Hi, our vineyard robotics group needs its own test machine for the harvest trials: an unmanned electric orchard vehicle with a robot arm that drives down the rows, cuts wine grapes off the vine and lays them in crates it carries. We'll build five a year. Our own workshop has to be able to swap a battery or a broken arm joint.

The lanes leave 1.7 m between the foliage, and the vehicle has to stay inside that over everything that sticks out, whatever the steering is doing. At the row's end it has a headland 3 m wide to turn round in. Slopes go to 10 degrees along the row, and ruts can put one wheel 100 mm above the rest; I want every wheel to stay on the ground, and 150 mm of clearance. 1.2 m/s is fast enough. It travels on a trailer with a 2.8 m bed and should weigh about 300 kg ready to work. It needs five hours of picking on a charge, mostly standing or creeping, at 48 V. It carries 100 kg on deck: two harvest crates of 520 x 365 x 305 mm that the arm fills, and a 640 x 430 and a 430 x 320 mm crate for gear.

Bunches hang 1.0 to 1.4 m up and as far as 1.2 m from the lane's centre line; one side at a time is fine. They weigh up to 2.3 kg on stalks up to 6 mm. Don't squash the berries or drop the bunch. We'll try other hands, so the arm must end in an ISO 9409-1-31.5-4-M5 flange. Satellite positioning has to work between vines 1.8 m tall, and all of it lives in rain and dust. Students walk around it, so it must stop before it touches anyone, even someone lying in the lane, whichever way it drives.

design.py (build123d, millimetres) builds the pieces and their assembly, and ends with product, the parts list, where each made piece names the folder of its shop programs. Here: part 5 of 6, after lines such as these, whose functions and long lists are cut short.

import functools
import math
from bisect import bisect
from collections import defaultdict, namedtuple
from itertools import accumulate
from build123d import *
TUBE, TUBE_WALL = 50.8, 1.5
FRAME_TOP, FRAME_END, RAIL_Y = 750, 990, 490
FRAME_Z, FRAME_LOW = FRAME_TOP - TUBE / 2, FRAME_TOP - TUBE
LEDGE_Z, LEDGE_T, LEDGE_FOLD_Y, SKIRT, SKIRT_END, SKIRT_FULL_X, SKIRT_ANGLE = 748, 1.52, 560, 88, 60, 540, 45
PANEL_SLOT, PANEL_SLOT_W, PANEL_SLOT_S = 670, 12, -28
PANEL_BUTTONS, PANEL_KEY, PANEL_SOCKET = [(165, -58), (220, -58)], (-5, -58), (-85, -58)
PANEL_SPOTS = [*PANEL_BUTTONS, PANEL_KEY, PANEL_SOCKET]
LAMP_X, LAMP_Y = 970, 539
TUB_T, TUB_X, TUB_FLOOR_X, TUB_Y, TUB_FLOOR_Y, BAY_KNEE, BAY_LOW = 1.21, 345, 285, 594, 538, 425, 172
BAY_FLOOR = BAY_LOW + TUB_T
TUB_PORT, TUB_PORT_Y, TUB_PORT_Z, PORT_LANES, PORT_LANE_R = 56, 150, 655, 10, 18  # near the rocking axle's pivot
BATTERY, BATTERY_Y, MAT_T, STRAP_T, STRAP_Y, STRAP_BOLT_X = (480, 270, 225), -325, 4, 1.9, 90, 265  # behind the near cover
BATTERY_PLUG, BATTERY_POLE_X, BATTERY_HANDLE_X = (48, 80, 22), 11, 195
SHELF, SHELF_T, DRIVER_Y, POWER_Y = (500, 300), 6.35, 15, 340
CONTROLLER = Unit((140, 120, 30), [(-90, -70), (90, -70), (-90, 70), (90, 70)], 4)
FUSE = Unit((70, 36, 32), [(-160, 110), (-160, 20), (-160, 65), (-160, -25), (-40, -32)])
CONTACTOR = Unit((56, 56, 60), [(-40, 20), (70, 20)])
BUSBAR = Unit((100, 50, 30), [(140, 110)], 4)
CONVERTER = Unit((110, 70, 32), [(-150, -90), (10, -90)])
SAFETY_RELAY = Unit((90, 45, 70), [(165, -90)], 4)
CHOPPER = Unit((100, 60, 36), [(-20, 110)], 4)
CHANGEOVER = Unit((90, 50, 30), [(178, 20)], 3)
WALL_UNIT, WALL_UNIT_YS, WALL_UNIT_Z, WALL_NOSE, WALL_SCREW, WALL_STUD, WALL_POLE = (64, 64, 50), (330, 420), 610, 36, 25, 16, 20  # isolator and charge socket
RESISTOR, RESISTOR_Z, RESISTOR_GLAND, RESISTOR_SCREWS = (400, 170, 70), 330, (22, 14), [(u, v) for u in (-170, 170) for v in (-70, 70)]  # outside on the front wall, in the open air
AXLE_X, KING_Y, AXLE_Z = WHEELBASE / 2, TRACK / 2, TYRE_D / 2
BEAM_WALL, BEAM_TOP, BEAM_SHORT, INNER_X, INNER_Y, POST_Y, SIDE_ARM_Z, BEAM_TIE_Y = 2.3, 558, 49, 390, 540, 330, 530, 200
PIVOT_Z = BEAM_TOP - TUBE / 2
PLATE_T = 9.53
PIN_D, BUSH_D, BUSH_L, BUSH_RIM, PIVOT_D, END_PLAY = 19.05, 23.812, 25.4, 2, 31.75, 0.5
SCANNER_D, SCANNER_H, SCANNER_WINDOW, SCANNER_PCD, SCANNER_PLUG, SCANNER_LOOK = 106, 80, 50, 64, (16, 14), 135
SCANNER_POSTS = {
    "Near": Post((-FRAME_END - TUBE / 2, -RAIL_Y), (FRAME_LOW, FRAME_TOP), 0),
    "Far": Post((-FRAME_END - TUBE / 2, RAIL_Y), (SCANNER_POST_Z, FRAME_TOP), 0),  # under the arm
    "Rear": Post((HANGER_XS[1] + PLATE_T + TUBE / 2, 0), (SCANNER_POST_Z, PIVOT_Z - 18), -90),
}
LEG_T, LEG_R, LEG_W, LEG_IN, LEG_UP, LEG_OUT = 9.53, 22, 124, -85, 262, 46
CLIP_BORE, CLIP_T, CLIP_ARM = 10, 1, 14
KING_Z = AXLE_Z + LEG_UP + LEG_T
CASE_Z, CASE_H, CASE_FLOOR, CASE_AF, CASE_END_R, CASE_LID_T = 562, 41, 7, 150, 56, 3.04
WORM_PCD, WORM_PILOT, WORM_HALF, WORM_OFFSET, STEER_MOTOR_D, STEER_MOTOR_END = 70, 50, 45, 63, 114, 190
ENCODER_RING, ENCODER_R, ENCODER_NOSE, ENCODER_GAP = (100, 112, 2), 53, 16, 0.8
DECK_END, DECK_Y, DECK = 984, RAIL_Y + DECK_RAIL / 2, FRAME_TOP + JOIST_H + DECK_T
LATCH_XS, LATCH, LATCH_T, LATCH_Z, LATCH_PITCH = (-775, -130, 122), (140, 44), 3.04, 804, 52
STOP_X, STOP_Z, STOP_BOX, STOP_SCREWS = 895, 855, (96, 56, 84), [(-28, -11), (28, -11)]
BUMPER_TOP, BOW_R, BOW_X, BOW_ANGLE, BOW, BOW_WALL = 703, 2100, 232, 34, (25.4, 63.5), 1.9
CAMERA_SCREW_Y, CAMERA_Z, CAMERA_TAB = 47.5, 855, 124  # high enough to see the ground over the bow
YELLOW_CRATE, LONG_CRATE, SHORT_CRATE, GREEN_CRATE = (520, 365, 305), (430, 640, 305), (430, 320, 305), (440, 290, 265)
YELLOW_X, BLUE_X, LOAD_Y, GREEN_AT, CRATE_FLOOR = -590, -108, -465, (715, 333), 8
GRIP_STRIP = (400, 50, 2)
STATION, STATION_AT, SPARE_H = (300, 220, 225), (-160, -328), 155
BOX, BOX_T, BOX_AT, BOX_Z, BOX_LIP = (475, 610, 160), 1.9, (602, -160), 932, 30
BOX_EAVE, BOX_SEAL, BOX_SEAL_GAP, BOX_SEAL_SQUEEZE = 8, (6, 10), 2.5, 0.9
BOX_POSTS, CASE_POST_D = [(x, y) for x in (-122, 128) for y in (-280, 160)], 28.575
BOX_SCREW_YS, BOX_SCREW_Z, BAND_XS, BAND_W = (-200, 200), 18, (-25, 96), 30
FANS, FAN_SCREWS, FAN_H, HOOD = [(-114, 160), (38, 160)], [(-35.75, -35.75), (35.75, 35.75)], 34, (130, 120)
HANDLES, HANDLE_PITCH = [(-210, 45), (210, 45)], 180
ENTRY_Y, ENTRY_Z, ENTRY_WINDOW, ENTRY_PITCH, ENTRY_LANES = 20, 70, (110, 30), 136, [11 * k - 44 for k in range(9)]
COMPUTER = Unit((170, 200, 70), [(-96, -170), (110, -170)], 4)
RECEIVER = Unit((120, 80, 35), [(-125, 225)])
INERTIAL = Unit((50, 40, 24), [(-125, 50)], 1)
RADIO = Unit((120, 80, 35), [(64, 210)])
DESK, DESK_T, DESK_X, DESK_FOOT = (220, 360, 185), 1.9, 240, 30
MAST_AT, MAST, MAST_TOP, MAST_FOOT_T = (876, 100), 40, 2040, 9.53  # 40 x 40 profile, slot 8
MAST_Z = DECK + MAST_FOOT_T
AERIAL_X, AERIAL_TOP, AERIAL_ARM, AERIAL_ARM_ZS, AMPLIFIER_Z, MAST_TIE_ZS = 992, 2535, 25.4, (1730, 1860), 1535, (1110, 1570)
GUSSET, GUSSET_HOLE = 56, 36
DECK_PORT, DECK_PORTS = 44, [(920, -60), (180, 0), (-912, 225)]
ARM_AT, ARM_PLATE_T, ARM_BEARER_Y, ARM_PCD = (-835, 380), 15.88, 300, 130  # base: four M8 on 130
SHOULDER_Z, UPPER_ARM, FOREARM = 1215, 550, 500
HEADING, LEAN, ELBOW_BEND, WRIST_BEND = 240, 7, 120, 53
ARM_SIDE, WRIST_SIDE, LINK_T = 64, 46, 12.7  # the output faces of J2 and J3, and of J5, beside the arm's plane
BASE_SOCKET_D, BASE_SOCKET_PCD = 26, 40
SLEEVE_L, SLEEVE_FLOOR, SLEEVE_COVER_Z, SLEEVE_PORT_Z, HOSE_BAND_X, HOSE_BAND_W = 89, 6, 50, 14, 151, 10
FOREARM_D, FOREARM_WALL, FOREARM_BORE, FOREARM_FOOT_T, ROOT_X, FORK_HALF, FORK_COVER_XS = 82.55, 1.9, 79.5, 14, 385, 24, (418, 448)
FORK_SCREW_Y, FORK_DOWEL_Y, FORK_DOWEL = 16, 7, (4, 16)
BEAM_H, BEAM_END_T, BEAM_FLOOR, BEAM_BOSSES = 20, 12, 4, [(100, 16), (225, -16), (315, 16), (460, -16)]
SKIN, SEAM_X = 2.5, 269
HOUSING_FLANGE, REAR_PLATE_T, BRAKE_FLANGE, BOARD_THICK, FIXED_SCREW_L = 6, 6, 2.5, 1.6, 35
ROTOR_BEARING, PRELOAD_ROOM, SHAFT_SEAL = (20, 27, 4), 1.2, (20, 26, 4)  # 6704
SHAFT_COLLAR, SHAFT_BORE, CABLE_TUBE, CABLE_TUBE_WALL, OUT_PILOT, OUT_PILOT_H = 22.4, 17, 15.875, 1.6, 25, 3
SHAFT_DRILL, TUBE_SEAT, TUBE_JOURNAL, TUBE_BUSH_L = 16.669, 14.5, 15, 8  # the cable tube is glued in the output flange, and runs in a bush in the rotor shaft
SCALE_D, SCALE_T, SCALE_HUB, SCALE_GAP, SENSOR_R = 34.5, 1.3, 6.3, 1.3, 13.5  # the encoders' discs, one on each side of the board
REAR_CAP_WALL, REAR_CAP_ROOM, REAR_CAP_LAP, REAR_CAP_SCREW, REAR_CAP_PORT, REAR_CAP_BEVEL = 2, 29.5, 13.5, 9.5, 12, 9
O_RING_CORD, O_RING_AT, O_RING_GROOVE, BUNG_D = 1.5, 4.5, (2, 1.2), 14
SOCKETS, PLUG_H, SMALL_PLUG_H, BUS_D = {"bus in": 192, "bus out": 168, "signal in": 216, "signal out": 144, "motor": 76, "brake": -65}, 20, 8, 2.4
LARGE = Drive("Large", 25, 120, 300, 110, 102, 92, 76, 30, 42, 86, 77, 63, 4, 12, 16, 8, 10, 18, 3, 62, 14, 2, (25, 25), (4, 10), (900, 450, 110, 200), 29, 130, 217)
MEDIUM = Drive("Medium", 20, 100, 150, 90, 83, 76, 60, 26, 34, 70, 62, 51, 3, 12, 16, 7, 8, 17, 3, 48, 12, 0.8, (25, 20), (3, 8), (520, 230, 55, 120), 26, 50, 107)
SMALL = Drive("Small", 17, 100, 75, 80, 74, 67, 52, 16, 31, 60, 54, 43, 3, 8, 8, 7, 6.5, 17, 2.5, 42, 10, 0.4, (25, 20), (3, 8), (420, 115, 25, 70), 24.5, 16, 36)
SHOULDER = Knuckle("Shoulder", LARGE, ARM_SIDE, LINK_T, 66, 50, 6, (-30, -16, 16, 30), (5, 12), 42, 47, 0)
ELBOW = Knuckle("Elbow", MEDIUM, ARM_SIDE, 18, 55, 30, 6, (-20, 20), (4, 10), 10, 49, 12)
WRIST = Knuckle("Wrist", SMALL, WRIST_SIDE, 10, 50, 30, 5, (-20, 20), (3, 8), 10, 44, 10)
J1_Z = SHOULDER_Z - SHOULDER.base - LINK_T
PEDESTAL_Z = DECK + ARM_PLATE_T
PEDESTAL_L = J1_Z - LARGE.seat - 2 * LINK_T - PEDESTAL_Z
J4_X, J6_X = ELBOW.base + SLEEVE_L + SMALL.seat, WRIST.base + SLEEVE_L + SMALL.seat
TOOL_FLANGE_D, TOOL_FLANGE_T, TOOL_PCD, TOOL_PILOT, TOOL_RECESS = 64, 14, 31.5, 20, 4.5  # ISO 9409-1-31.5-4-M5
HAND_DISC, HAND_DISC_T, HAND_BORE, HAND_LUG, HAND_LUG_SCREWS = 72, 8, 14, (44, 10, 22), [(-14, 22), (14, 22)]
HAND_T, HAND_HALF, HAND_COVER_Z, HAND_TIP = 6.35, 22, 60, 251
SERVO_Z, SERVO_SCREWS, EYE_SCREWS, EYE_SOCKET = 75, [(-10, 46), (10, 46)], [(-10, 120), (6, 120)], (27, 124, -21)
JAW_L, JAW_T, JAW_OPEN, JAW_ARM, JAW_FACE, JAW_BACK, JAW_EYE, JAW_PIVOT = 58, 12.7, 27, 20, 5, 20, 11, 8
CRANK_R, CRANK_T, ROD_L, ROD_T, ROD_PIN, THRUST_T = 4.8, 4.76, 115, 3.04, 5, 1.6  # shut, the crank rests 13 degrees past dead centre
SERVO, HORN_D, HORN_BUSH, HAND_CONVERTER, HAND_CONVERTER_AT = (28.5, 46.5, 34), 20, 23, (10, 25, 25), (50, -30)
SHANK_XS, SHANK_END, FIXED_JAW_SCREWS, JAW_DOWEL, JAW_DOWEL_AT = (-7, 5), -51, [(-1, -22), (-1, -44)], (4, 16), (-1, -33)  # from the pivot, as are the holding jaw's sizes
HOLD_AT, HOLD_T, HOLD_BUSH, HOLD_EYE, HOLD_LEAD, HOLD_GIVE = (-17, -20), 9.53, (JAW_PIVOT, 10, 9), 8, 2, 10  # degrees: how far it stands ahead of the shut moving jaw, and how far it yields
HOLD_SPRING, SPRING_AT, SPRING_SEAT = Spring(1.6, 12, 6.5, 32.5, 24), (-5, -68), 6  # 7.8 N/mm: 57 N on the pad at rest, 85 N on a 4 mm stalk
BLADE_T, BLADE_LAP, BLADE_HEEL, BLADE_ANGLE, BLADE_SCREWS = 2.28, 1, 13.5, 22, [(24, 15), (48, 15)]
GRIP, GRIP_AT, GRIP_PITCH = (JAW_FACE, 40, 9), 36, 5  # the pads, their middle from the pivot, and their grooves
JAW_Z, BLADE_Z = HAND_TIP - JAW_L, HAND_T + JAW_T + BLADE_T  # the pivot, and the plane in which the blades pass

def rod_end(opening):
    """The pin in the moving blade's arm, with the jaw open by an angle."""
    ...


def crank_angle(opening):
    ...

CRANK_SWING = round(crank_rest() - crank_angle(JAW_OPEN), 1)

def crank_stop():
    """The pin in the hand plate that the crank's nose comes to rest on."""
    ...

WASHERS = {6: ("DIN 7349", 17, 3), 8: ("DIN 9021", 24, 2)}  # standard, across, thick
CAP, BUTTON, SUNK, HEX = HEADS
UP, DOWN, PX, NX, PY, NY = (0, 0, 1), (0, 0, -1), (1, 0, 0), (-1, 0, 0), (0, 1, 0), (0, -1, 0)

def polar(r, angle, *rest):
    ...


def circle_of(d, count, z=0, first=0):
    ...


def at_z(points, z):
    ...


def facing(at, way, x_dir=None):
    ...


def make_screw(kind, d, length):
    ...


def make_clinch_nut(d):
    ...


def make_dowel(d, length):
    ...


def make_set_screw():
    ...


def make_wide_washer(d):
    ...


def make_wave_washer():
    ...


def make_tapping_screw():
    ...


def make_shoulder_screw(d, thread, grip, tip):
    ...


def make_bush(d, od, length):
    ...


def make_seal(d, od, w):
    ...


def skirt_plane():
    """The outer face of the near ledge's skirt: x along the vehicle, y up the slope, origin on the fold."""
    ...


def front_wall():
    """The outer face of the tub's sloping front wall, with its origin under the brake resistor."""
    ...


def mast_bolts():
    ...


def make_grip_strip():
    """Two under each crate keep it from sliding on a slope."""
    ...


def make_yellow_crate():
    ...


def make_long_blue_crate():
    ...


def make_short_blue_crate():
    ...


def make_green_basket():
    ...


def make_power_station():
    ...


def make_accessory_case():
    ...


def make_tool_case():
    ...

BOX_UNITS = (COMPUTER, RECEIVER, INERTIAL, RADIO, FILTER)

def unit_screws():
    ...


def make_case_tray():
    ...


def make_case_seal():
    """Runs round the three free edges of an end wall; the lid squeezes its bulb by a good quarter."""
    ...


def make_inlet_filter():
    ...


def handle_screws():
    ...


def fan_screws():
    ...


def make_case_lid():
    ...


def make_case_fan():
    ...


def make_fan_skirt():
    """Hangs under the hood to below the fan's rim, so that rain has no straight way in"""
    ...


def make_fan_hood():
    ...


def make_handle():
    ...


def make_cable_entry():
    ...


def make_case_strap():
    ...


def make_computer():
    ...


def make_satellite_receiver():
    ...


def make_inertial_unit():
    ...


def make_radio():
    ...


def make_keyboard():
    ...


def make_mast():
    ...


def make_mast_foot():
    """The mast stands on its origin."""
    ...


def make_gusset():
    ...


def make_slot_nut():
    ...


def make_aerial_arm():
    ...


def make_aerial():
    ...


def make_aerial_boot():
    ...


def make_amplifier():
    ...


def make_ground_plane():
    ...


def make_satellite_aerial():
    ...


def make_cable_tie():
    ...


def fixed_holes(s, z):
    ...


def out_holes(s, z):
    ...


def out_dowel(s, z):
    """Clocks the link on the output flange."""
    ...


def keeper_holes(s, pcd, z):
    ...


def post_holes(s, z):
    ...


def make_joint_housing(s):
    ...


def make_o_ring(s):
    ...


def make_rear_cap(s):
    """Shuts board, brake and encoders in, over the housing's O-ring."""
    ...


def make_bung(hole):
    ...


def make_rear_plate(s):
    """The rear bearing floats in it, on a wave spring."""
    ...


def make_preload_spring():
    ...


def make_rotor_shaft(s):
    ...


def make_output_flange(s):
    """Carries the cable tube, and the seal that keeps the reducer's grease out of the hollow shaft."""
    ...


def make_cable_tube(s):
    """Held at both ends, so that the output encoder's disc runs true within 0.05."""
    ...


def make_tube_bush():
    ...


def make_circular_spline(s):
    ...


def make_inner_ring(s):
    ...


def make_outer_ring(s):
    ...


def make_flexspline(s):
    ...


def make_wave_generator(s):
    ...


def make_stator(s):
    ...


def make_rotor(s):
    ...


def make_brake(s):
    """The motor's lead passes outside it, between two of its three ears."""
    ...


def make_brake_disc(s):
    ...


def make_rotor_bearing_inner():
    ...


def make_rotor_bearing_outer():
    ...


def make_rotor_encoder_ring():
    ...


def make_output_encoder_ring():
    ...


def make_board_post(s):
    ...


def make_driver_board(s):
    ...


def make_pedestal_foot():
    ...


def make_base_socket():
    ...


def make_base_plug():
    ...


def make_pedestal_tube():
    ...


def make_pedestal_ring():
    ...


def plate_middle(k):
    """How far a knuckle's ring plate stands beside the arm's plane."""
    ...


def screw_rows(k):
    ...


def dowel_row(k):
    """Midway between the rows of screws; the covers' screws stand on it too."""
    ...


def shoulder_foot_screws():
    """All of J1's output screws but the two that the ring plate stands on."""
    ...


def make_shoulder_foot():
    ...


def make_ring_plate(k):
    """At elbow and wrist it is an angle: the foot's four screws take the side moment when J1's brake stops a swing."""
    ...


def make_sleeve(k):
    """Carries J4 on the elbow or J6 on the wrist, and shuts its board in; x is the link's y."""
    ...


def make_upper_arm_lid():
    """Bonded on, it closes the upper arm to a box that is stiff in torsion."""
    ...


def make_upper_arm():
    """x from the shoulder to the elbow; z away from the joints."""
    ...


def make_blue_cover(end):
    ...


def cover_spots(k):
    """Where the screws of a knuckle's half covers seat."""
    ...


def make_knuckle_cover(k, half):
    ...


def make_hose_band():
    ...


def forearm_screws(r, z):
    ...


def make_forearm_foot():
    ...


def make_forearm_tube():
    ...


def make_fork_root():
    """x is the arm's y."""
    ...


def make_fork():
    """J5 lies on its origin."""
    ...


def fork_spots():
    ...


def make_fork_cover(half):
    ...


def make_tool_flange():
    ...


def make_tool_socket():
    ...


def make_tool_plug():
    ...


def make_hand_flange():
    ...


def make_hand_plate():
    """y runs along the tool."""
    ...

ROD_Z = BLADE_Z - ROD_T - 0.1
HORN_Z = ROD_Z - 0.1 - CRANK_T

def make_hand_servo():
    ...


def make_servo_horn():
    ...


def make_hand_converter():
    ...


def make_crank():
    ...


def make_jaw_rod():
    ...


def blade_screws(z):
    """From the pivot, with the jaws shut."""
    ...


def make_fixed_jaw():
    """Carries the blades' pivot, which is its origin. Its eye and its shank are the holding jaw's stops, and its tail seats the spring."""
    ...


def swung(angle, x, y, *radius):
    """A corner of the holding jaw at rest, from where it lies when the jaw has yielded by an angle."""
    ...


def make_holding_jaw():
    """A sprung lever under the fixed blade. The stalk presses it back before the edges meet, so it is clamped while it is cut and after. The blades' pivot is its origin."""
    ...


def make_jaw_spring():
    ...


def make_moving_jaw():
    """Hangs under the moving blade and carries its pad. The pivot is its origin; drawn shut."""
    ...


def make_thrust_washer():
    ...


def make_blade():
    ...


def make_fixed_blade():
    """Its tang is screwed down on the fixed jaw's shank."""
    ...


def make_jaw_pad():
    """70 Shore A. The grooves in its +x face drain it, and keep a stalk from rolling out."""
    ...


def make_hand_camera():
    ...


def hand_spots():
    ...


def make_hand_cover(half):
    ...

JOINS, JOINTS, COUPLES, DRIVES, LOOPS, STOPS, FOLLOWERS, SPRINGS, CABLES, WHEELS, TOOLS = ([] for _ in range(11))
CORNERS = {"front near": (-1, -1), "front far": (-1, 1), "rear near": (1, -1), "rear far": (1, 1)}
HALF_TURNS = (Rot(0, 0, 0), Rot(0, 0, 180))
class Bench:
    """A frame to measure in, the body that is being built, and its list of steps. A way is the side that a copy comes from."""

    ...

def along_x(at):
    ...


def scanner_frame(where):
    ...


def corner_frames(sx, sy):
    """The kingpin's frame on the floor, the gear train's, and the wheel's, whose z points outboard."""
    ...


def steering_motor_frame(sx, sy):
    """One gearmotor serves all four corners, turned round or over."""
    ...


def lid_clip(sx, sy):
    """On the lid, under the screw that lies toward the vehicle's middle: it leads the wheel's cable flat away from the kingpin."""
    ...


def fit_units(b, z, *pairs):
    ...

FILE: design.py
def fit_mast(b):
    g = b.at(Pos(*MAST_AT, 0)).aside()
    mast = g.put(make_mast(), (0, 0, MAST_Z))
    for turn in HALF_TURNS:
        g.at(turn).put(make_slot_nut(), facing((0, MAST / 2 - 4, MAST_Z + GUSSET_HOLE), PY, PX), way=DOWN)
    g.put(make_mast_foot(), (0, 0, DECK), way=DOWN)
    g.screws(SUNK, 8, 30, [(0, 0, DECK)], DOWN)
    for turn in HALF_TURNS:
        side = g.at(turn * Pos(0, MAST / 2, MAST_Z))
        side.put(make_gusset(), way=PY)
        side.screws(BUTTON, 6, 16, [(0, 5, GUSSET_HOLE)], PY)
        side.screws(BUTTON, 6, 12, [(0, GUSSET_HOLE, 5)])
    g.put(make_aerial_arm(), *[along_x((MAST / 2, 0, z)) for z in AERIAL_ARM_ZS], way=PX)
    aerial = g.put(make_aerial(), (AERIAL_X - MAST_AT[0], 0, 0), way=PX)
    g.put(make_wide_washer(6), *[facing((-MAST / 2, 0, z), NX) for z in (*AERIAL_ARM_ZS, AMPLIFIER_Z)], way=NX)
    g.screws(CAP, 6, 140, [(-MAST / 2 - WASHERS[6][2], 0, z) for z in AERIAL_ARM_ZS], NX)
    g.put(make_aerial_boot(), (AERIAL_X - MAST_AT[0], 0, AERIAL_ARM_ZS[0] - 30), way=DOWN, press=aerial)  # under its boot the plug screws on
    g.put(make_amplifier(), (MAST / 2, 0, AMPLIFIER_Z), way=PX)
    g.screws(CAP, 6, 50, [(-MAST / 2 - WASHERS[6][2], 0, AMPLIFIER_Z)], NX)
    g.put(make_ground_plane(), (0, 0, MAST_TOP))
    g.put(make_satellite_aerial(), (0, 0, MAST_TOP + LATCH_T))
    ties = g.step([g.copy(make_cable_tie(), (0, 0, z)) for z in MAST_TIE_ZS], "tied")
    JOINS.extend([tie, mast, "tie"] for tie in ties)
    b.mount(g, "mast", UP)
    b.screws(HEX, 8, 90, at_z(mast_bolts(), MAST_Z), path=[(0, 0, 170), (0, 500, 0)])
    b.nuts("ISO10511", 8, at_z(mast_bolts(), FRAME_TOP))


def fit_case(b):
    box, h = b.at(Pos(*BOX_AT, BOX_Z)), BOX[2]
    g = box.aside()
    tray = g.put(make_case_tray())
    g.put(make_clinch_nut(4), *[facing(p, DOWN) for p in at_z(unit_screws(), 0)], way=DOWN, press=tray)
    for s in (1, -1):
        g.put(make_clinch_nut(4), *[facing((s * (BOX[0] / 2 - 2 * BOX_T), y, BOX_SCREW_Z), (-s, 0, 0)) for y in BOX_SCREW_YS], way=(-s, 0, 0), press=tray)
    box.mount(g, "case tray", UP)
    box.screws(BUTTON, 6, 12, at_z(BOX_POSTS, BOX_T))
    fit_units(box, BOX_T, *zip(BOX_UNITS, ([make_computer()], [make_satellite_receiver()], [make_inertial_unit()], [make_radio()], [make_inlet_filter()])))
    box.put(make_case_seal(), *[(0, s * (BOX[1] / 2 - BOX_EAVE - BOX_T / 2), 0) for s in (1, -1)], travel=160, glue=tray)
    g = box.aside()
    lid = g.put(make_case_lid())
    g.put(make_clinch_nut(4), *[facing(p, DOWN) for p in at_z(fan_screws(), h - BOX_T)], way=DOWN, press=lid)
    g.put(make_clinch_nut(4), *[facing((BOX[0] / 2 - BOX_T, ENTRY_Y + s * ENTRY_PITCH / 2, ENTRY_Z), NX) for s in (1, -1)], way=NX, press=lid)
    g.put(make_handle(), *at_z(HANDLES, h))
    g.screws(BUTTON, 5, 10, at_z(handle_screws(), h - BOX_T), DOWN)
    g.put(make_case_fan(), *at_z(FANS, h))
    g.put(make_fan_skirt(), *at_z(FANS, h + FAN_H))
    g.put(make_fan_hood(), *at_z(FANS, h + FAN_H + SKIN))
    g.screws(BUTTON, 4, 45, at_z(fan_screws(), h + FAN_H + SKIN + LATCH_T))
    entry = g.at(along_x((BOX[0] / 2, ENTRY_Y, ENTRY_Z)))
    entry.put(make_cable_entry())
    entry.screws(CAP, 4, 25, [(s * ENTRY_PITCH / 2, 0, 17) for s in (1, -1)])
    box.mount(g, "case lid", UP)
    for s in (1, -1):
        box.screws(CAP, 4, 8, [(s * BOX[0] / 2, y, BOX_SCREW_Z) for y in BOX_SCREW_YS], (s, 0, 0))
    straps = box.step([box.copy(make_case_strap(), (x, 0, 0)) for x in BAND_XS], "tied")
    JOINS.extend([strap, lid, "tie"] for strap in straps)  # closed by a cam buckle


def fit_load(b):
    def set_down(crate, x, y, spread, **how):
        strips = b.put(make_grip_strip(), *[(x, y + s * spread, DECK) for s in (1, -1)], travel=10, glue="Deck plate-1")
        return b.put(crate, (x, y, DECK + GRIP_STRIP[2]), rests=strips, **how)

    floor = DECK + GRIP_STRIP[2] + CRATE_FLOOR
    b.put(make_keyboard(), (DESK_X + 48, 0, DECK + DESK[2]), rests="Desk-1")
    for k in (1, 0):
        set_down(make_yellow_crate(), YELLOW_X, LOAD_Y + (k + 0.5) * YELLOW_CRATE[1] + 2 * k, 150, way=[(0, 0, 90), (0, -900, 0)])
    crate_name = set_down(make_long_blue_crate(), BLUE_X, LOAD_Y + LONG_CRATE[1] / 2, 280, travel=450)
    set_down(make_short_blue_crate(), BLUE_X, LOAD_Y + LONG_CRATE[1] + 2 + SHORT_CRATE[1] / 2, 120)
    set_down(make_green_basket(), *GREEN_AT, 110)
    under = b.put(make_accessory_case(), (*STATION_AT, floor), rests=crate_name)
    b.put(make_power_station(), (*STATION_AT, floor + SPARE_H), rests=under)
    b.put(make_tool_case(), (STATION_AT[0] + STATION[0] / 2 + 45, STATION_AT[1] + 70, floor), rests=crate_name)


def arm_frames():
    """The frames of the links, and of the six joints' output faces."""
    base = Pos(*ARM_AT, SHOULDER_Z) * Rot(0, 0, HEADING)
    shoulder, upper = base * Rot(0, 90, 0), base * Rot(0, LEAN - 90, 0)
    elbow = upper * Pos(UPPER_ARM, 0, 0) * Rot(0, ELBOW_BEND, 0)
    wrist = elbow * Pos(FOREARM, 0, 0) * Rot(0, WRIST_BEND, 0)
    across, ahead = lambda y: facing((0, y, 0), PY, PX), lambda x: facing((x, 0, 0), PX, NY)
    return {"base": base, "shoulder": shoulder, "upper arm": upper, "elbow": elbow, "wrist": wrist,
            "J1": base * Pos(0, 0, J1_Z - SHOULDER_Z), "J2": shoulder * across(ARM_SIDE), "J3": elbow * across(ARM_SIDE),
            "J4": elbow * ahead(J4_X), "J5": wrist * across(WRIST_SIDE), "J6": wrist * ahead(J6_X),
            "beam": upper * across(ARM_SIDE), "fork": elbow * Pos(FOREARM, 0, 0) * across(WRIST_SIDE)}

def fit_joint(b, name, s, out, out_turn=0, shut_by=None):
    """Builds one joint on the bench and screws it into what carries it; b stands on its output face. shut_by: its own "cap", or the "sleeve" that it goes into."""
    g, rotor = b.aside(), f"{name} rotor"
    moving = g.at(Rot(0, 0, out_turn), out)
    inner, outer = make_rotor_bearing_inner(), make_rotor_bearing_outer()
    housing = g.put(make_joint_housing(s))
    if shut_by:
        g.put(make_o_ring(s), (0, 0, O_RING_AT - s.back), way=DOWN)
    front = g.step([g.copy(outer, (0, 0, -s.web)), g.copy(inner, (0, 0, -s.web), rotor)], DOWN, 60)
    spindle = g.at(body=rotor).aside()
    shaft = spindle.put(make_rotor_shaft(s))
    spindle.put(make_tube_bush(), (0, 0, SCALE_GAP - s.board), way=DOWN, press=shaft)
    magnets = spindle.put(make_rotor(s), way=DOWN, glue=shaft)
    stator = g.put(make_stator(s), way=DOWN, glue=housing)
    g.mount(spindle, f"{name} spindle", DOWN)
    back = 2 - s.back - ROTOR_BEARING[2]
    rear = g.step([g.copy(outer, (0, 0, back)), g.copy(inner, (0, 0, back), rotor)], DOWN)
    g.put(make_preload_spring(), (0, 0, back - PRELOAD_ROOM), way=DOWN)
    g.put(make_rear_plate(s), way=DOWN)
    brake, disc = g.step([g.copy(make_brake(s)), g.copy(make_brake_disc(s), body=rotor)], DOWN)
    g.put(make_board_post(s), *[facing(p, DOWN) for p in post_holes(s, -s.back - REAR_PLATE_T - BRAKE_FLANGE)], way=DOWN)
    g.put(make_rotor_encoder_ring(), (0, 0, SCALE_GAP - s.board), way=DOWN, body=rotor, glue=shaft)
    gear = g.step([g.copy(make_outer_ring(s)), g.copy(make_flexspline(s)), g.copy(make_wave_generator(s), body=rotor), moving.copy(make_inner_ring(s)), moving.copy(make_circular_spline(s))], UP)
    JOINS.extend([[front[0], housing, "glue"], *([part, shaft, "press"] for part in (front[1], rear[1], gear[2], disc))])
    g.put(make_seal(s.spline + 2, s.spline + 8, 3), Pos(0, 0, -s.gear_face - 0.2) * Rot(180, 0, 0), press=gear[0])
    g.screws(CAP, 3, s.keepers[0], keeper_holes(s, s.fixed_pcd, -s.gear_face))
    nose = moving.aside()
    flange = nose.put(make_output_flange(s))
    tube = nose.put(make_cable_tube(s), way=DOWN, glue=flange)
    nose.put(make_seal(*SHAFT_SEAL), Pos(0, 0, SHAFT_SEAL[2] - s.flange_t - 0.7) * Rot(180, 0, 0), way=DOWN, travel=s.end + 10, press=flange)
    g.mount(nose, f"{name} nose", UP, s.end + 20)
    moving.screws(SUNK, 3, s.keepers[1], keeper_holes(s, s.out_pcd, 0))
    g.put(make_driver_board(s), Pos(0, 0, -s.board) * Rot(0, 180, 0), way=DOWN)
    g.screws(BUTTON, 3, 6, post_holes(s, -s.board_top), DOWN)
    scale = g.at(Pos(0, 0, -s.board_top - SCALE_GAP) * Rot(180, 0, 0), out)
    scale.put(make_output_encoder_ring())
    scale.put(make_set_screw(), facing((TUBE_JOURNAL / 2 - 0.015 + 5, 0, (SCALE_T + SCALE_HUB) / 2), PX), way=PX, travel=10)
    if out != "hand":  # there the tool socket shuts the tube
        moving.put(make_bung(CABLE_TUBE - 2 * CABLE_TUBE_WALL), (0, 0, OUT_PILOT_H), press=tube)
    b.mount(g, f"{name} module", UP, 140)
    b.screws(CAP, s.screw, FIXED_SCREW_L, fixed_holes(s, -s.gear_face))
    if shut_by == "cap":
        r, cap = s.body / 2 + REAR_CAP_WALL, b.put(make_rear_cap(s), way=DOWN, travel=90)
        b.put(make_bung(BUNG_D), facing((r, 0, -s.board_top - REAR_CAP_PORT), PX), way=PX, travel=8, press=cap)
        for side in (1, -1):
            b.screws(BUTTON, 3, 6, [(0, side * r, REAR_CAP_SCREW - s.back)], (0, side, 0))
    return stator, magnets, gear


def drive_joint(b, name, s, parts, on, moves, limit, now, speed):
    """The hinge of a joint, and of its rotor, which turns against the housing."""
    stator, magnets, gear = parts
    b.hinge(name, on, moves, (0, 0, -s.gear_face - s.bearing_t / 2), range=[-limit - now, limit - now])
    b.hinge(f"{name} rotor", b.body, f"{name} rotor", (0, 0, -s.web))
    COUPLES.append({"follows": f"{name} rotor", "drive": name, "ratio": (s.ratio + 1) * (1 if b.body == on else -1), "between": [gear[2], gear[4 if b.body == on else 1]], "unit": True})
    DRIVES.append({"joint": name, "by": [stator, magnets], "rated": s.rated, "peak": s.peak, "speed": speed, "brake": True})


def fit_halves(b, make, spots, aside=-150):
    for half, s in (("A", 1), ("B", -1)):
        b.put(make(half), way=[(0, 0, s * 64), (0, aside, 0)])
        b.screws(CAP, 3, 8, [(x, y, s * (z + 3)) for x, y, z in spots], (0, 0, s), 22)


def press_dowel(b, s, link):
    """b stands on the face with which the link meets its output flange."""
    b.put(make_dowel(*s.dowel), *out_dowel(s, -s.dowel[1] / 2), way=DOWN, press=link)


def fit_dowelled(b, part, s):
    """Presses a link's dowel in on the bench, and sets the link in its place."""
    g = b.aside()
    press_dowel(g, s, g.put(part))
    b.mount(g, part.label.lower(), UP, 40)


def fit_ring_plate(b, k):
    """b stands on the output face of the joint that the plate will carry."""
    plate = b.put(make_ring_plate(k), (0, 0, -k.drive.seat - k.t))
    b.put(make_dowel(*k.dowel), *[along_x((k.base - k.dowel[1] / 2, s * k.dowel_y, dowel_row(k) - k.side)) for s in (1, -1)], way=PX, press=plate)


def fit_knuckle(b, k, pitch, roll, pitch_out, roll_out):
    """An elbow or wrist: ring plate, sleeve, and the two joints in them."""
    f, g = arm_frames(), b.aside()
    across, ahead = Bench(f[pitch], b.body, g.steps), Bench(f[roll], b.body, g.steps)
    fit_ring_plate(across, k)
    sleeve = ahead.at(Pos(0, 0, -SMALL.seat - SLEEVE_L) * HALF_TURNS[1])
    cup = sleeve.put(make_sleeve(k))
    sleeve.screws(CAP, k.screw, 16, [(x, y, SLEEVE_FLOOR) for x in screw_rows(k) for y in k.screw_ys])
    sleeve.put(make_bung(BUNG_D), facing((-SMALL.od / 2, 0, SLEEVE_PORT_Z), NX), way=NX, press=cup)
    first = fit_joint(across, pitch, k.drive, pitch_out, -ELBOW_BEND if k is ELBOW else -WRIST_BEND, "cap")
    second = fit_joint(ahead, roll, SMALL, roll_out, shut_by="sleeve")
    b.mount(g, k.name.lower(), NY)
    return (across, first), (ahead, second)


def fit_arm(b):
    f = arm_frames()
    on = lambda frame, body: Bench(f[frame], body, b.steps)
    g = b.at(Pos(*ARM_AT, PEDESTAL_Z)).aside()
    foot = g.put(make_pedestal_foot())
    tube = g.put(make_pedestal_tube(), (0, 0, LINK_T), weld=foot)
    g.put(make_pedestal_ring(), Pos(0, 0, LINK_T + PEDESTAL_L) * Rot(0, 0, HEADING), weld=tube)
    g.put(make_base_socket(), way=DOWN)
    g.screws(BUTTON, 3, 10, circle_of(BASE_SOCKET_PCD, 4, -3, 45), DOWN)
    b.mount(g, "pedestal", UP)
    base = b.at(Pos(*ARM_AT, PEDESTAL_Z))
    base.screws(CAP, 8, 25, circle_of(ARM_PCD, 4, LINK_T, 45))
    base.put(make_base_plug(), way=[(0, 0, -135), (0, 400, 0)])
    j1 = on("J1", "chassis")
    drive_joint(j1, "J1", LARGE, fit_joint(j1, "J1", LARGE, "shoulder"), "chassis", "shoulder", 170, HEADING - 180, 90)

    top, j2 = on("J1", "shoulder"), on("J2", "shoulder")
    g = top.aside()
    fit_ring_plate(Bench(f["J2"], "shoulder", g.steps), SHOULDER)
    press_dowel(g, LARGE, g.put(make_shoulder_foot(), way=DOWN))
    g.screws(CAP, 6, 16, [(y, plate_middle(SHOULDER), 6.7) for y in SHOULDER.screw_ys], DOWN)
    top.mount(g, "shoulder bracket", UP)
    top.screws(CAP, LARGE.screw, 40, shoulder_foot_screws())
    drive_joint(j2, "J2", LARGE, fit_joint(j2, "J2", LARGE, "upper arm", LEAN - 180, "cap"), "shoulder", "upper arm", 110, LEAN, 90)

    beam = on("beam", "upper arm")
    g = beam.aside()
    channel = g.put(make_upper_arm())
    for x, s in ((0, LARGE), (UPPER_ARM, MEDIUM)):
        press_dowel(g.at(Pos(x, 0, 0)), s, channel)
    g.put(make_upper_arm_lid(), (0, 0, BEAM_H), glue=channel)
    beam.mount(g, "upper arm box", UP)
    beam.screws(CAP, LARGE.screw, 40, out_holes(LARGE, BEAM_END_T))
    (j3, parts3), (j4, parts4) = fit_knuckle(on("elbow", "elbow"), ELBOW, "J3", "J4", "upper arm", "forearm")
    beam.at(Pos(UPPER_ARM, 0, 0)).screws(CAP, MEDIUM.screw, 35, out_holes(MEDIUM, BEAM_END_T))
    drive_joint(j3, "J3", MEDIUM, parts3, "upper arm", "elbow", 150, ELBOW_BEND, 120)
    drive_joint(j4, "J4", SMALL, parts4, "elbow", "forearm", 170, 0, 180)

    forearm, fork = on("J4", "forearm"), on("fork", "forearm")
    fit_dowelled(forearm, make_forearm_foot(), SMALL)
    forearm.screws(CAP, 3, 35, out_holes(SMALL, FOREARM_FOOT_T))
    g = forearm.aside()
    tube = g.put(make_forearm_tube())
    end = g.at(Pos(0, 0, ROOT_X - J4_X) * HALF_TURNS[1])
    root = end.put(make_fork_root(), weld=tube)
    end.put(make_dowel(*FORK_DOWEL), *[along_x((WRIST_SIDE - FORK_DOWEL[1] / 2, s * FORK_DOWEL_Y, LINK_T / 2)) for s in (1, -1)], way=PX, press=root)
    forearm.mount(g, "forearm tube", UP)
    for x, y, z in forearm_screws(FOREARM_D / 2, FOREARM_FOOT_T / 2):
        forearm.screws(BUTTON, 4, 8, [(x, y, z)], Vector(x, y, 0).normalized())
    fit_dowelled(fork, make_fork(), SMALL)
    fork.screws(CAP, 5, 20, [(ROOT_X - FOREARM + LINK_T / 2, s * FORK_SCREW_Y, PLATE_T) for s in (1, -1)])
    (j5, parts5), (j6, parts6) = fit_knuckle(on("wrist", "wrist"), WRIST, "J5", "J6", "forearm", "hand")
    fork.screws(CAP, 3, 30, out_holes(SMALL, PLATE_T))
    drive_joint(j5, "J5", SMALL, parts5, "forearm", "wrist", 120, WRIST_BEND, 180)
    drive_joint(j6, "J6", SMALL, parts6, "wrist", "hand", 180, 0, 180)
    fit_hand(on("J6", "hand"))

    for k in (SHOULDER, ELBOW, WRIST):
        fit_halves(on(k.name.lower(), k.name.lower()), functools.partial(make_knuckle_cover, k), cover_spots(k))
    for end, spots in (("Lower", BEAM_BOSSES[:2]), ("Upper", BEAM_BOSSES[2:])):
        beam.put(make_blue_cover(end))
        beam.put(make_tapping_screw(), *[facing((x, y, 0), DOWN) for x, y in spots], way=DOWN, travel=20)
    fit_halves(on("elbow", "forearm"), make_fork_cover, fork_spots(), 150)
    elbow = on("elbow", "elbow")
    band, = elbow.step([elbow.copy(make_hose_band(), along_x((HOSE_BAND_X, 0, 0)))], "tied")
    JOINS.append([band, "Elbow cover A-1", "tie"])  # hook and loop


def hand_frames():
    """The hand on the tool flange, and its plate, whose y runs along the tool. With the tool level, the blades lie above the pads."""
    hand = Pos(0, 0, TOOL_FLANGE_T)
    return hand, hand * facing((0, -HAND_LUG[1] / 2, 0), NY, PX)


def fit_hand(b):
    fit_dowelled(b, make_tool_flange(), SMALL)
    b.screws(CAP, 3, 30, out_holes(SMALL, TOOL_FLANGE_T - 5))
    for part in (make_tool_socket(), make_tool_plug()):
        b.put(part, (0, 0, TOOL_FLANGE_T - TOOL_RECESS))
    hand, plate = (b.at(frame) for frame in hand_frames())
    g = hand.aside()
    disc = g.put(make_hand_flange())
    g.put(make_dowel(5, 12), (TOOL_PCD / 2, 0, -6), way=DOWN, press=disc)
    hand.mount(g, "hand flange", UP, 40)
    hand.screws(CAP, 5, 16, circle_of(TOOL_PCD, 4, HAND_DISC_T, 45))
    g, start = plate.aside(), Rot(0, 0, crank_angle(JAW_OPEN))
    base = g.put(make_hand_plate())
    g.put(make_bush(HORN_D, HORN_BUSH, 6), facing((0, SERVO_Z, HAND_T), DOWN), press=base)
    stop = g.put(make_dowel(*JAW_DOWEL), (*crank_stop(), 0), press=base)
    servo = g.step([g.copy(make_hand_servo()), g.copy(make_servo_horn(), Pos(0, SERVO_Z, 0) * start, "crank")], DOWN)
    g.put(make_hand_converter(), ((SERVO[0] + HAND_CONVERTER[0]) / 2, HAND_CONVERTER_AT[0] + HAND_CONVERTER[1] / 2, HAND_CONVERTER_AT[1]), way=PX, glue=servo[0])
    g.put(make_hand_camera(), way=DOWN)
    g.screws(SUNK, 3, 12, at_z(SERVO_SCREWS + EYE_SCREWS, HAND_T))
    crank = g.at(Pos(0, SERVO_Z, HORN_Z) * start, "crank")
    nosed = crank.put(make_crank())
    crank.screws(SUNK, 3, 10, [(0, s * 6.5, CRANK_T) for s in (1, -1)])
    pivot, hold_z = g.at(Pos(0, JAW_Z, 0)), HAND_T + BUSH_RIM
    middle, pad_z = hold_z + HOLD_T / 2, hold_z + HOLD_T - GRIP[2]
    pivot.put(make_dowel(*JAW_DOWEL), (*JAW_DOWEL_AT, 0), press=base)
    fixed_seat, moving_seat = (*SPRING_AT, middle), (SPRING_AT[0] - HOLD_SPRING.fitted, SPRING_AT[1], middle)
    fixed = pivot.put(make_fixed_jaw(), (0, 0, HAND_T))
    pivot.screws(CAP, 5, SPRING_SEAT, [fixed_seat], NX)  # the heads of this screw and of its fellow centre the spring
    spring = pivot.put(make_jaw_spring(), facing(fixed_seat, NX), way=NX)
    lever = pivot.at(body="holding jaw").aside()
    holding = lever.put(make_holding_jaw(), (0, 0, hold_z))
    lever.put(make_bush(*HOLD_BUSH), (*HOLD_AT, hold_z), way=DOWN, press=holding)
    lever.put(make_screw(CAP, 5, SPRING_SEAT), facing(moving_seat, PX), way=PX)
    holding_pad = lever.put(make_jaw_pad(), Pos(*swung(HOLD_LEAD, -JAW_FACE / 2, GRIP_AT), pad_z) * Rot(0, 0, -HOLD_LEAD), way=PX, glue=holding)
    g.mount(lever, "holding lever", NX, 50)
    pivot.put(make_shoulder_screw(JAW_PIVOT, 6, BUSH_RIM + HOLD_T + 0.3, 15), (*HOLD_AT, HAND_T))
    pivot.nuts("ISO10511", 6, [(*HOLD_AT, 0)])
    pivot.put(make_fixed_blade(), facing((0, 0, BLADE_Z), DOWN, NY))
    pivot.screws(CAP, 4, 25, at_z(FIXED_JAW_SCREWS, BLADE_Z))
    jaw = pivot.at(Rot(0, 0, -JAW_OPEN), "jaw").aside()
    moving = jaw.put(make_moving_jaw(), (0, 0, BLADE_Z - JAW_T))
    moving_pad = jaw.put(make_jaw_pad(), Pos(JAW_FACE / 2, GRIP_AT, pad_z) * HALF_TURNS[1], way=NX, glue=moving)
    jaw.put(make_blade(), facing((0, 0, BLADE_Z), UP, NY))
    jaw.screws(BUTTON, 3, 10, blade_screws(BLADE_Z + BLADE_T))
    crank_pin, jaw_pin = (Vector(0, SERVO_Z) + Vector(polar(CRANK_R, crank_angle(JAW_OPEN))), Vector(rod_end(JAW_OPEN)))
    heading = math.degrees(math.atan2(jaw_pin.Y - crank_pin.Y, jaw_pin.X - crank_pin.X))
    Bench(g.frame, "jaw rod", jaw.steps).put(make_jaw_rod(), Pos(crank_pin.X, crank_pin.Y, ROD_Z) * Rot(0, 0, heading), way=DOWN)
    jaw.put(make_shoulder_screw(ROD_PIN, 4, ROD_T + BLADE_T + 0.2, 6), (JAW_ARM, 0, ROD_Z - 0.1))
    jaw.nuts("ISO10511", 4, [(JAW_ARM, 0, ROD_Z - 0.1)])
    g.mount(jaw, "moving blade", UP)
    pivot.put(make_thrust_washer(), (0, 0, BLADE_Z + BLADE_T))
    pivot.put(make_wave_washer(), (0, 0, BLADE_Z + BLADE_T + THRUST_T))
    pivot.put(make_shoulder_screw(JAW_PIVOT, 6, 2 * BLADE_T + THRUST_T + 0.6, 8), (0, 0, HAND_T + JAW_T))
    crank.put(make_shoulder_screw(ROD_PIN, 4, ROD_T + 0.4, 4.5), (CRANK_R, 0, CRANK_T))
    plate.mount(g, "gripper", UP)
    plate.screws(CAP, 5, 16, at_z(HAND_LUG_SCREWS, HAND_T))
    fit_halves(hand.at(facing((0, 0, 0), NX, UP)), make_hand_cover, hand_spots())
    plate.hinge("grip", "hand", "crank", (0, SERVO_Z, 0), range=[0, round(CRANK_SWING, 1)])
    plate.hinge("jaw rod", "crank", "jaw rod", (crank_pin.X, crank_pin.Y, ROD_Z + ROD_T / 2))
    plate.hinge("jaw", "hand", "jaw", (0, JAW_Z, BLADE_Z + BLADE_T / 2))
    pivot.hinge("holding jaw", "hand", "holding jaw", (*HOLD_AT, middle), range=[0, HOLD_GIVE])
    STOPS.extend({"joint": "holding jaw", "at": angle, "between": [holding, fixed]} for angle in (0, HOLD_GIVE))
    STOPS.append({"joint": "grip", "at": CRANK_SWING, "between": [nosed, stop]})
    FOLLOWERS.append({"joint": "holding jaw", "between": [holding_pad, moving_pad], "toward": -1})
    SPRINGS.append({"copy": spring, "from": ["hand", pivot.point(fixed_seat)], "to": ["holding jaw", pivot.point(moving_seat)]})
    LOOPS.append({"between": ["jaw rod", "jaw"], "at": plate.point((jaw_pin.X, jaw_pin.Y, ROD_Z + ROD_T / 2)), "axis": plate.way(UP)})
    DRIVES.append({"joint": "grip", "by": servo, "rated": 1.3, "peak": 3.9, "speed": 180, "brake": False})
    TOOLS.append({"on": fixed, "at": pivot.point((0, GRIP_AT, pad_z + GRIP[2] / 2)), "payload_kg": 2.3})  # the bunch hangs between the pads




def cable(d, *runs, finish="black rubber", sweep=1.5, tied=()):
    """Lays a cable along runs of (bench, corner, corner, ...). Corners are rounded to three diameters, or to sweep times that where there is room; the tied runs follow, laid close."""
    bodies, points, sweeps = zip(*[(b.body, Vector(b.point(p)), by) for group, by in ((runs, sweep), (tied, 1.5)) for b, *corners in group for p in corners])
    legs = [q - p for p, q in zip(points, points[1:])]
    ways = [leg.normalized() for leg in legs]
    need = [0, *(3 * d * math.tan(math.radians(a.get_angle(b)) / 2) for a, b in zip(ways, ways[1:])), 0]
    room = [leg.length / max(a + b, 1e-9) for leg, a, b in zip(legs, need, need[1:])]
    through = [(bodies[0], points[0], ways[0])]
    for k in range(1, len(legs)):
        back = need[k] * min(sweeps[k], *room[k - 1 : k + 1])
        through += [(bodies[k], points[k] - ways[k - 1] * back, ways[k - 1]), (bodies[k], points[k] + ways[k] * back, ways[k])]
    through.append((bodies[-1], points[-1], ways[-1]))
    kept = [through[0], *(b for a, b in zip(through, through[1:]) if (b[1] - a[1]).length > 0.5)]
    CABLES.append({"d": d, "finish": finish, "through": [[body, [round(v, 2) for v in p], [round(v, 4) for v in way]] for body, p, way in kept]})


def terminal(unit, copy, pole, base, aside=0):
    (x, y), (w, _, h) = unit.spots[copy], unit.size
    return (base[0] + x + w * ((pole + 0.5) / unit.poles - 0.5), base[1] + y + aside, base[2] + h)


def above(p, z):
    return (p[0], p[1], z)

def lay_bay_cables(b):
    power = lambda unit, copy, pole, aside=0: terminal(unit, copy, pole, (0, POWER_Y, BAY_FLOOR + SHELF_T), aside)
    driver = lambda copy, pole, aside=0: terminal(CONTROLLER, copy, pole, (0, DRIVER_Y, BAY_FLOOR + SHELF_T), aside)
    hop = lambda d, p, q, z, finish="black rubber": cable(d, (b, p, above(p, z), above(q, z), q), finish=finish)
    plus, minus = ((s * BATTERY_POLE_X, BATTERY_Y, BAY_FLOOR + MAT_T + BATTERY[2] + BATTERY_PLUG[2] - 2) for s in (-1, 1))
    live = [(plus, power(FUSE, 0, 0), 470), (power(CONTACTOR, 0, 1), power(CONTACTOR, 1, 0), 275), (power(CONTACTOR, 1, 1), power(BUSBAR, 0, 0), 275)]
    for p, q, z in live:
        hop(8, p, q, z, "red rubber")
    hop(8, minus, power(BUSBAR, 0, 3), 480)
    (switch_out, switch_in), (charge_minus, charge_plus) = ([(TUB_T - TUB_X + WALL_UNIT[2] + 6, y + s * WALL_STUD, WALL_UNIT_Z) for s in (-1, 1)] for y in WALL_UNIT_YS)
    for p, stud in ((power(FUSE, 0, 1, -4), switch_in), (power(CONTACTOR, 0, 0), switch_out), (power(FUSE, 1, 0), switch_out), (power(FUSE, 0, 1, 4), charge_plus), (power(BUSBAR, 0, 3), charge_minus)):
        cable(8, (b, p, above(p, WALL_UNIT_Z), (stud[0] + 45, *stud[1:]), stud), finish="black rubber" if stud == charge_minus else "red rubber")
    for k, s in enumerate((-1, 1)):
        hop(3, power(FUSE, 1, 1, 7 * s), power(CONVERTER, k, 0, -4), 290 + 5 * k, "red rubber")
        hop(3, power(BUSBAR, 0, 3, 7 * s), power(CONVERTER, k, 0, 4), 300 + 5 * k)
        hop(3, power(SAFETY_RELAY, 0, 1, 4 * s), power(CONTACTOR, k, 1, 7), 310 + 5 * k)
        hop(6, power(BUSBAR, 0, 3 * k, -5), power(CHOPPER, 0, 3 - k), 250 + 8 * k, ("red rubber", "black rubber")[k])
    gland = b.at(Location(front_wall()))
    for k, (d, end) in enumerate(((8, power(CHOPPER, 0, 0)), (8, power(CHOPPER, 0, 1)), (3, power(SAFETY_RELAY, 0, 2, 3)))):
        spot, z = polar(5, 120 * k - 30), 420 + 10 * k
        inside = gland.point((*spot, -50 - 10 * k))
        cable(d, (gland, (*spot, -RESISTOR_GLAND[1])), (b, inside, above(inside, z), above(end, z), end), finish="yellow rubber" if k == 2 else "black rubber")
    hop(4, power(CONVERTER, 0, 1), power(SAFETY_RELAY, 0, 0, -5), 320)
    hop(3, power(FUSE, 1, 1), power(FUSE, 2, 1), 235, "red rubber")
    hop(3, power(FUSE, 2, 0), power(SAFETY_RELAY, 0, 1), 345, "red rubber")
    for k in range(4):
        hop(9, power(BUSBAR, 0, 1 + k % 2, 10 * (k // 2) - 5), driver(k, 0), 355 + 10 * k)
        hop(3, power(SAFETY_RELAY, 0, 1, 8 - k), driver(k, 3, 3), 400 + 4 * k, "yellow rubber")
    for k, (p, q) in enumerate(((3, 1), (1, 0), (0, 2))):
        hop(3, driver(p, 3, 6), driver(q, 3, -6), 235 + 5 * k, "violet rubber")
    for pole, turn in enumerate(HALF_TURNS):
        skirt = b.at(turn * Location(skirt_plane()))
        for k, spot in enumerate(PANEL_SPOTS):
            end = driver(2 * pole, 3, -3) if spot == PANEL_SOCKET else power(SAFETY_RELAY, 0, 0, 8 - 2 * k - 6 * pole)
            cable(3, (skirt, (*spot, -22), (*spot, -95)), (b, above(end, 540 + 5 * k), end))

    def out_of_bay(sx, sy, lane, start):
        y, z = (c + v for c, v in zip((sy * TUB_PORT_Y, TUB_PORT_Z), polar(PORT_LANE_R, 360 * lane / PORT_LANES - 90)))
        return (b, start, above(start, z), (sx * (TUB_X - 50), y, z), (sx * (TUB_X + 50), y, z))

    tied_z = FRAME_LOW - 3  # under the cross members, clear of the rocking axle
    for k, (name, (sx, sy)) in enumerate(CORNERS.items()):
        copy, axle = (sx > 0) + 2 * (sy > 0), b.at(body="chassis" if sx < 0 else "rear axle")
        king, train, _ = map(axle.at, corner_frames(sx, sy))
        leg, motor = king.at(HALF_TURNS[sy < 0], f"{name} leg"), axle.at(steering_motor_frame(sx, sy))
        side = sx * (AXLE_X - TUBE / 2 - 4.5)
        along_beam = lambda z: (axle, (sx * 540, sy * 120, z + 5), (side, sy * 140, z), (side, sy * (BEAM_TIE_Y + 40), z))  # its bow takes up the axle's rocking
        rise, sunk, plate = CLIP_BORE / 2 + CLIP_T, KING_Z - LEG_T + 4.2, LEG_IN - LEG_T
        clip, lid = (lid_clip(sx, sy) * Pos(CLIP_ARM, 0, 0)).position, CASE_Z + CASE_H + CASE_LID_T
        cable(8, out_of_bay(sx, sy, 0, driver(copy, 1)), along_beam(PIVOT_Z + 12), (train, (2 * clip.X, 2 * clip.Y, lid + rise), (0, 0, lid + rise)),
              (leg, (0, 0, sunk), (0, plate - rise, sunk), (0, plate - rise, AXLE_Z + 90), (0, LEG_IN - 140, AXLE_Z + 90), (0, LEG_IN - 140, AXLE_Z + 40)), sweep=1)
        can = motor.point((WORM_OFFSET, -108, -sx * sy * 52))
        cable(7, out_of_bay(sx, sy, 1, driver(copy, 2)), along_beam(PIVOT_Z + 3), (axle, (sx * 630, sy * 285, 572), (sx * 760, sy * 280, 572), (sx * 915, sy * 335, 598), above(can, 598), can), sweep=1)
        cable(4, out_of_bay(sx, sy, -1, driver(copy, 3)), along_beam(PIVOT_Z - 4), (train, (-60, -sx * sy * 110, lid - 10), (-100, 0, lid + 4), (-ENCODER_R - ENCODER_NOSE / 2 - 3, 0, lid + 4)))
        lamp, stop = (sx * LAMP_X, sy * LAMP_Y, LEDGE_Z - 10), (sx * STOP_X, sy * LAMP_Y, STOP_Z - STOP_BOX[2] / 2)
        cable(4, out_of_bay(sx, sy, 4, driver(copy, 2, 6)), (b, (sx * 480, sy * 240, tied_z), (sx * 900, sy * 240, tied_z), (lamp[0], sy * 440, tied_z), above(lamp, tied_z), lamp))
        cable(5, out_of_bay(sx, sy, 5, power(SAFETY_RELAY, 0, 2 + k // 2, 6 * (k % 2))), (b, (sx * 480, sy * 250, tied_z), (sx * 820, sy * 250, tied_z), (sx * 840, sy * 440, tied_z), above(stop, tied_z), stop), finish="yellow rubber")
    for sx in (-1, 1):
        x, y = polar(BOW_R + BOW[0] / 2 + 7, -10)
        edge = (sx * (FRAME_END + BOW_X - BOW_R + x), y, BUMPER_TOP - 56)
        cable(4, out_of_bay(sx, -1, 6, power(SAFETY_RELAY, 0, 2 + (sx > 0), -6)), (b, (sx * 480, -230, tied_z), (sx * 1020, -230, tied_z), (sx * 1100, y, 605), above(edge, 605), edge))
    near, far, rear = (b.at(scanner_frame(where)).point((0, 0, SCANNER_PLUG[1])) for where in SCANNER_POSTS)
    forward = lambda lane, y: (out_of_bay(-1, -1, lane, power(SAFETY_RELAY, 0, lane, -3)), (b, (-480, y, tied_z), (-900, y, tied_z)))
    post_x = -FRAME_END - TUBE / 2
    cable(6, *forward(2, -215), (b, (post_x, -400, tied_z), (post_x, -440, near[2] + 20), above(near, near[2] + 20), near))
    cable(6, *forward(3, -205), (b, (-925, 380, tied_z), (post_x, 460, tied_z - 20), (post_x, 460, 420), (post_x - 45, 460, 345), above(far, 345), far))
    cable(6, out_of_bay(1, 1, 7, power(SAFETY_RELAY, 0, 3, -8)), (b, (480, 110, tied_z), (745, 110, tied_z), (745, 30, 500), (745, 30, 345), above(rear, 345), rear))

    # To the arm's base plug: its two supply branches, the RUN line and CAN
    for k, (lane, d, start) in enumerate(((2, 7, power(BUSBAR, 0, 0, 7)), (3, 7, power(BUSBAR, 0, 1, -9)), (6, 4, power(SAFETY_RELAY, 0, 1, -8)), (7, 4, driver(2, 3, 6)))):
        (u, v), z = polar(5.5, 90 * k), 640 + 8 * k
        end = (ARM_AT[0] + u, ARM_AT[1] + v, PEDESTAL_Z - 70)
        cable(d, out_of_bay(-1, 1, lane, start), (b, (-720, 200, z), above(end, z), end))

    case = lambda unit, copy, pole, aside=0: terminal(unit, copy, pole, (*BOX_AT, BOX_Z + BOX_T), aside)

    def into_case(lane, end):
        y, z, wall = BOX_AT[1] + ENTRY_Y + ENTRY_LANES[lane], BOX_Z + ENTRY_Z, BOX_AT[0] + BOX[0] / 2
        return (b, (wall + 60, y, z), (wall - 25, y, z), (wall - 60, y, z + 35 + 3 * lane), above(end, z + 35 + 3 * lane), end)

    def from_bay(lane, end):
        (x, y), (u, v), rise = DECK_PORTS[1], polar(12, 90 * lane), into_case(lane, end)
        run = DECK + 25 + 8 * lane
        return (b, (x + u, y + v, 560 + 10 * lane), (x + u, y + v, run), (BOX_AT[0] - 200, -90 + 8 * lane, run), above(rise[1], run), *rise[1:])

    for lane, d, start, end in ((0, 7, power(CHANGEOVER, 0, 2), case(COMPUTER, 1, 3)), (1, 4, driver(3, 3, -6), case(COMPUTER, 1, 2))):
        cable(d, (b, start, above(start, 560 + 10 * lane)), from_bay(lane, end))
    eye = lambda sx: (sx * (FRAME_END + PLATE_T + 13), -30, CAMERA_Z - 14.5)
    cable(4, (b, eye(-1), above(eye(-1), 670), (-900, -120, 670)), (b, *out_of_bay(-1, -1, 7, (0, 0, 0))[:2:-1]), from_bay(2, case(COMPUTER, 0, 0)))
    x, y = DECK_PORTS[0]
    cable(4, (b, eye(1), above(eye(1), 670), (x - 8, y, 670), (x - 8, y, BOX_Z)), into_case(4, case(COMPUTER, 0, 1)))

    mast_x, mast_y = MAST_AT
    amplifier = (mast_x + MAST / 2 + 50, mast_y, AMPLIFIER_Z)
    cable(4, (b, (mast_x + 27, mast_y - 12, MAST_TOP + 9), (mast_x + 52, mast_y - 22, MAST_TOP + 9), (mast_x + 45, mast_y - 22, MAST_TOP - 90), (mast_x + 26, mast_y - 22, AERIAL_ARM_ZS[1]),
              (mast_x + 26, mast_y - 22, AERIAL_ARM_ZS[0] - 30), above(amplifier, AMPLIFIER_Z + 70), above(amplifier, AMPLIFIER_Z + 25)))
    cable(5, (b, above(amplifier, AMPLIFIER_Z - 25), above(amplifier, AMPLIFIER_Z - 60), (mast_x + 30, mast_y - 8, 1380), (mast_x + 26, mast_y - 8, MAST_TIE_ZS[0]), (mast_x + 50, 40, BOX_Z + 20)),
          into_case(7, case(RECEIVER, 0, 0)), sweep=6)
    boot = (AERIAL_X, mast_y, AERIAL_ARM_ZS[0] - 96)
    cable(7, (b, boot, above(boot, 1560), (1058, mast_y, 1330), (1066, mast_y, 1100), (1015, mast_y, 880), (950, -20, 880)), into_case(8, case(RADIO, 0, 0)), sweep=12)
    for k, (start, end) in enumerate(((case(COMPUTER, 1, 0), case(COMPUTER, 0, 3)), (case(COMPUTER, 1, 1), case(RECEIVER, 0, 1)),
                                      (case(COMPUTER, 1, 1, 6), case(INERTIAL, 0, 0)), (case(COMPUTER, 1, 1, -6), case(RADIO, 0, 1)))):
        hop(5, start, end, BOX_Z + 92 + 6 * k)
    for k, (x, y) in enumerate(FANS):
        start, hub = case(COMPUTER, k, 2, 6), (BOX_AT[0] + x, BOX_AT[1] + y, BOX_Z + BOX[2])
        cable(2.5, (b, start, above(start, hub[2] - 20), above(hub, hub[2] - 20), hub))
    foot, rise = (DESK_X - 96, 0, DECK + DESK[2]), into_case(5, case(COMPUTER, 0, 2, -5))
    cable(6, (b, (foot[0] + 26, 0, foot[2] + 45), above(foot, foot[2] + 45), above(foot, DECK + 70), (BOX_AT[0] - 200, -45, DECK + 70), above(rise[1], DECK + 70), *rise[1:]))

    # The power station's twin lead: its outlet, and its charging input
    skirt = b.at(Location(skirt_plane()))
    loop = [(STATION_AT[0] - STATION[0] / 2, STATION_AT[1], 1180), (-380, STATION_AT[1], 1190), (-440, -500, 1130), (-520, -560, 930), (-480, -640, 730), (-330, -660, 660), (-210, -650, 705)]
    for d, aside, end in ((5, 0, power(FUSE, 3, 0)), (3, 4, power(FUSE, 4, 1))):
        x = aside - 140
        cable(d, (b, *[(u, v - aside, z) for u, v, z in loop]), (skirt, (x, PANEL_SLOT_S, 50), (x, PANEL_SLOT_S, -25), (x, PANEL_SLOT_S - 50, -75)), (b, (x, -200, 520), above(end, 500), end), finish="grey rubber", sweep=20)
    for p, stud in ((power(FUSE, 3, 1), switch_out), (power(CHANGEOVER, 0, 1), switch_in)):
        z = WALL_UNIT_Z - WALL_POLE
        cable(5, (b, p, above(p, z), (stud[0] + 35, stud[1], z), above(stud, z)), finish="red rubber")
    hop(7, power(CONVERTER, 1, 1), power(CHANGEOVER, 0, 0), 330)
    hop(3, power(CONVERTER, 0, 1, 6), power(FUSE, 4, 0), 240, "red rubber")
    return (b, *out_of_bay(-1, 1, 8, (0, 0, 0))[:2:-1]), from_bay(3, case(COMPUTER, 0, 0, 6))


def plug(s, socket):
    """Where a lead leaves the plug in one of a driver board's sockets."""
    return polar(s.plug_r, SOCKETS[socket], -s.board_top - (PLUG_H if "bus" in socket or socket == "motor" else SMALL_PLUG_H))
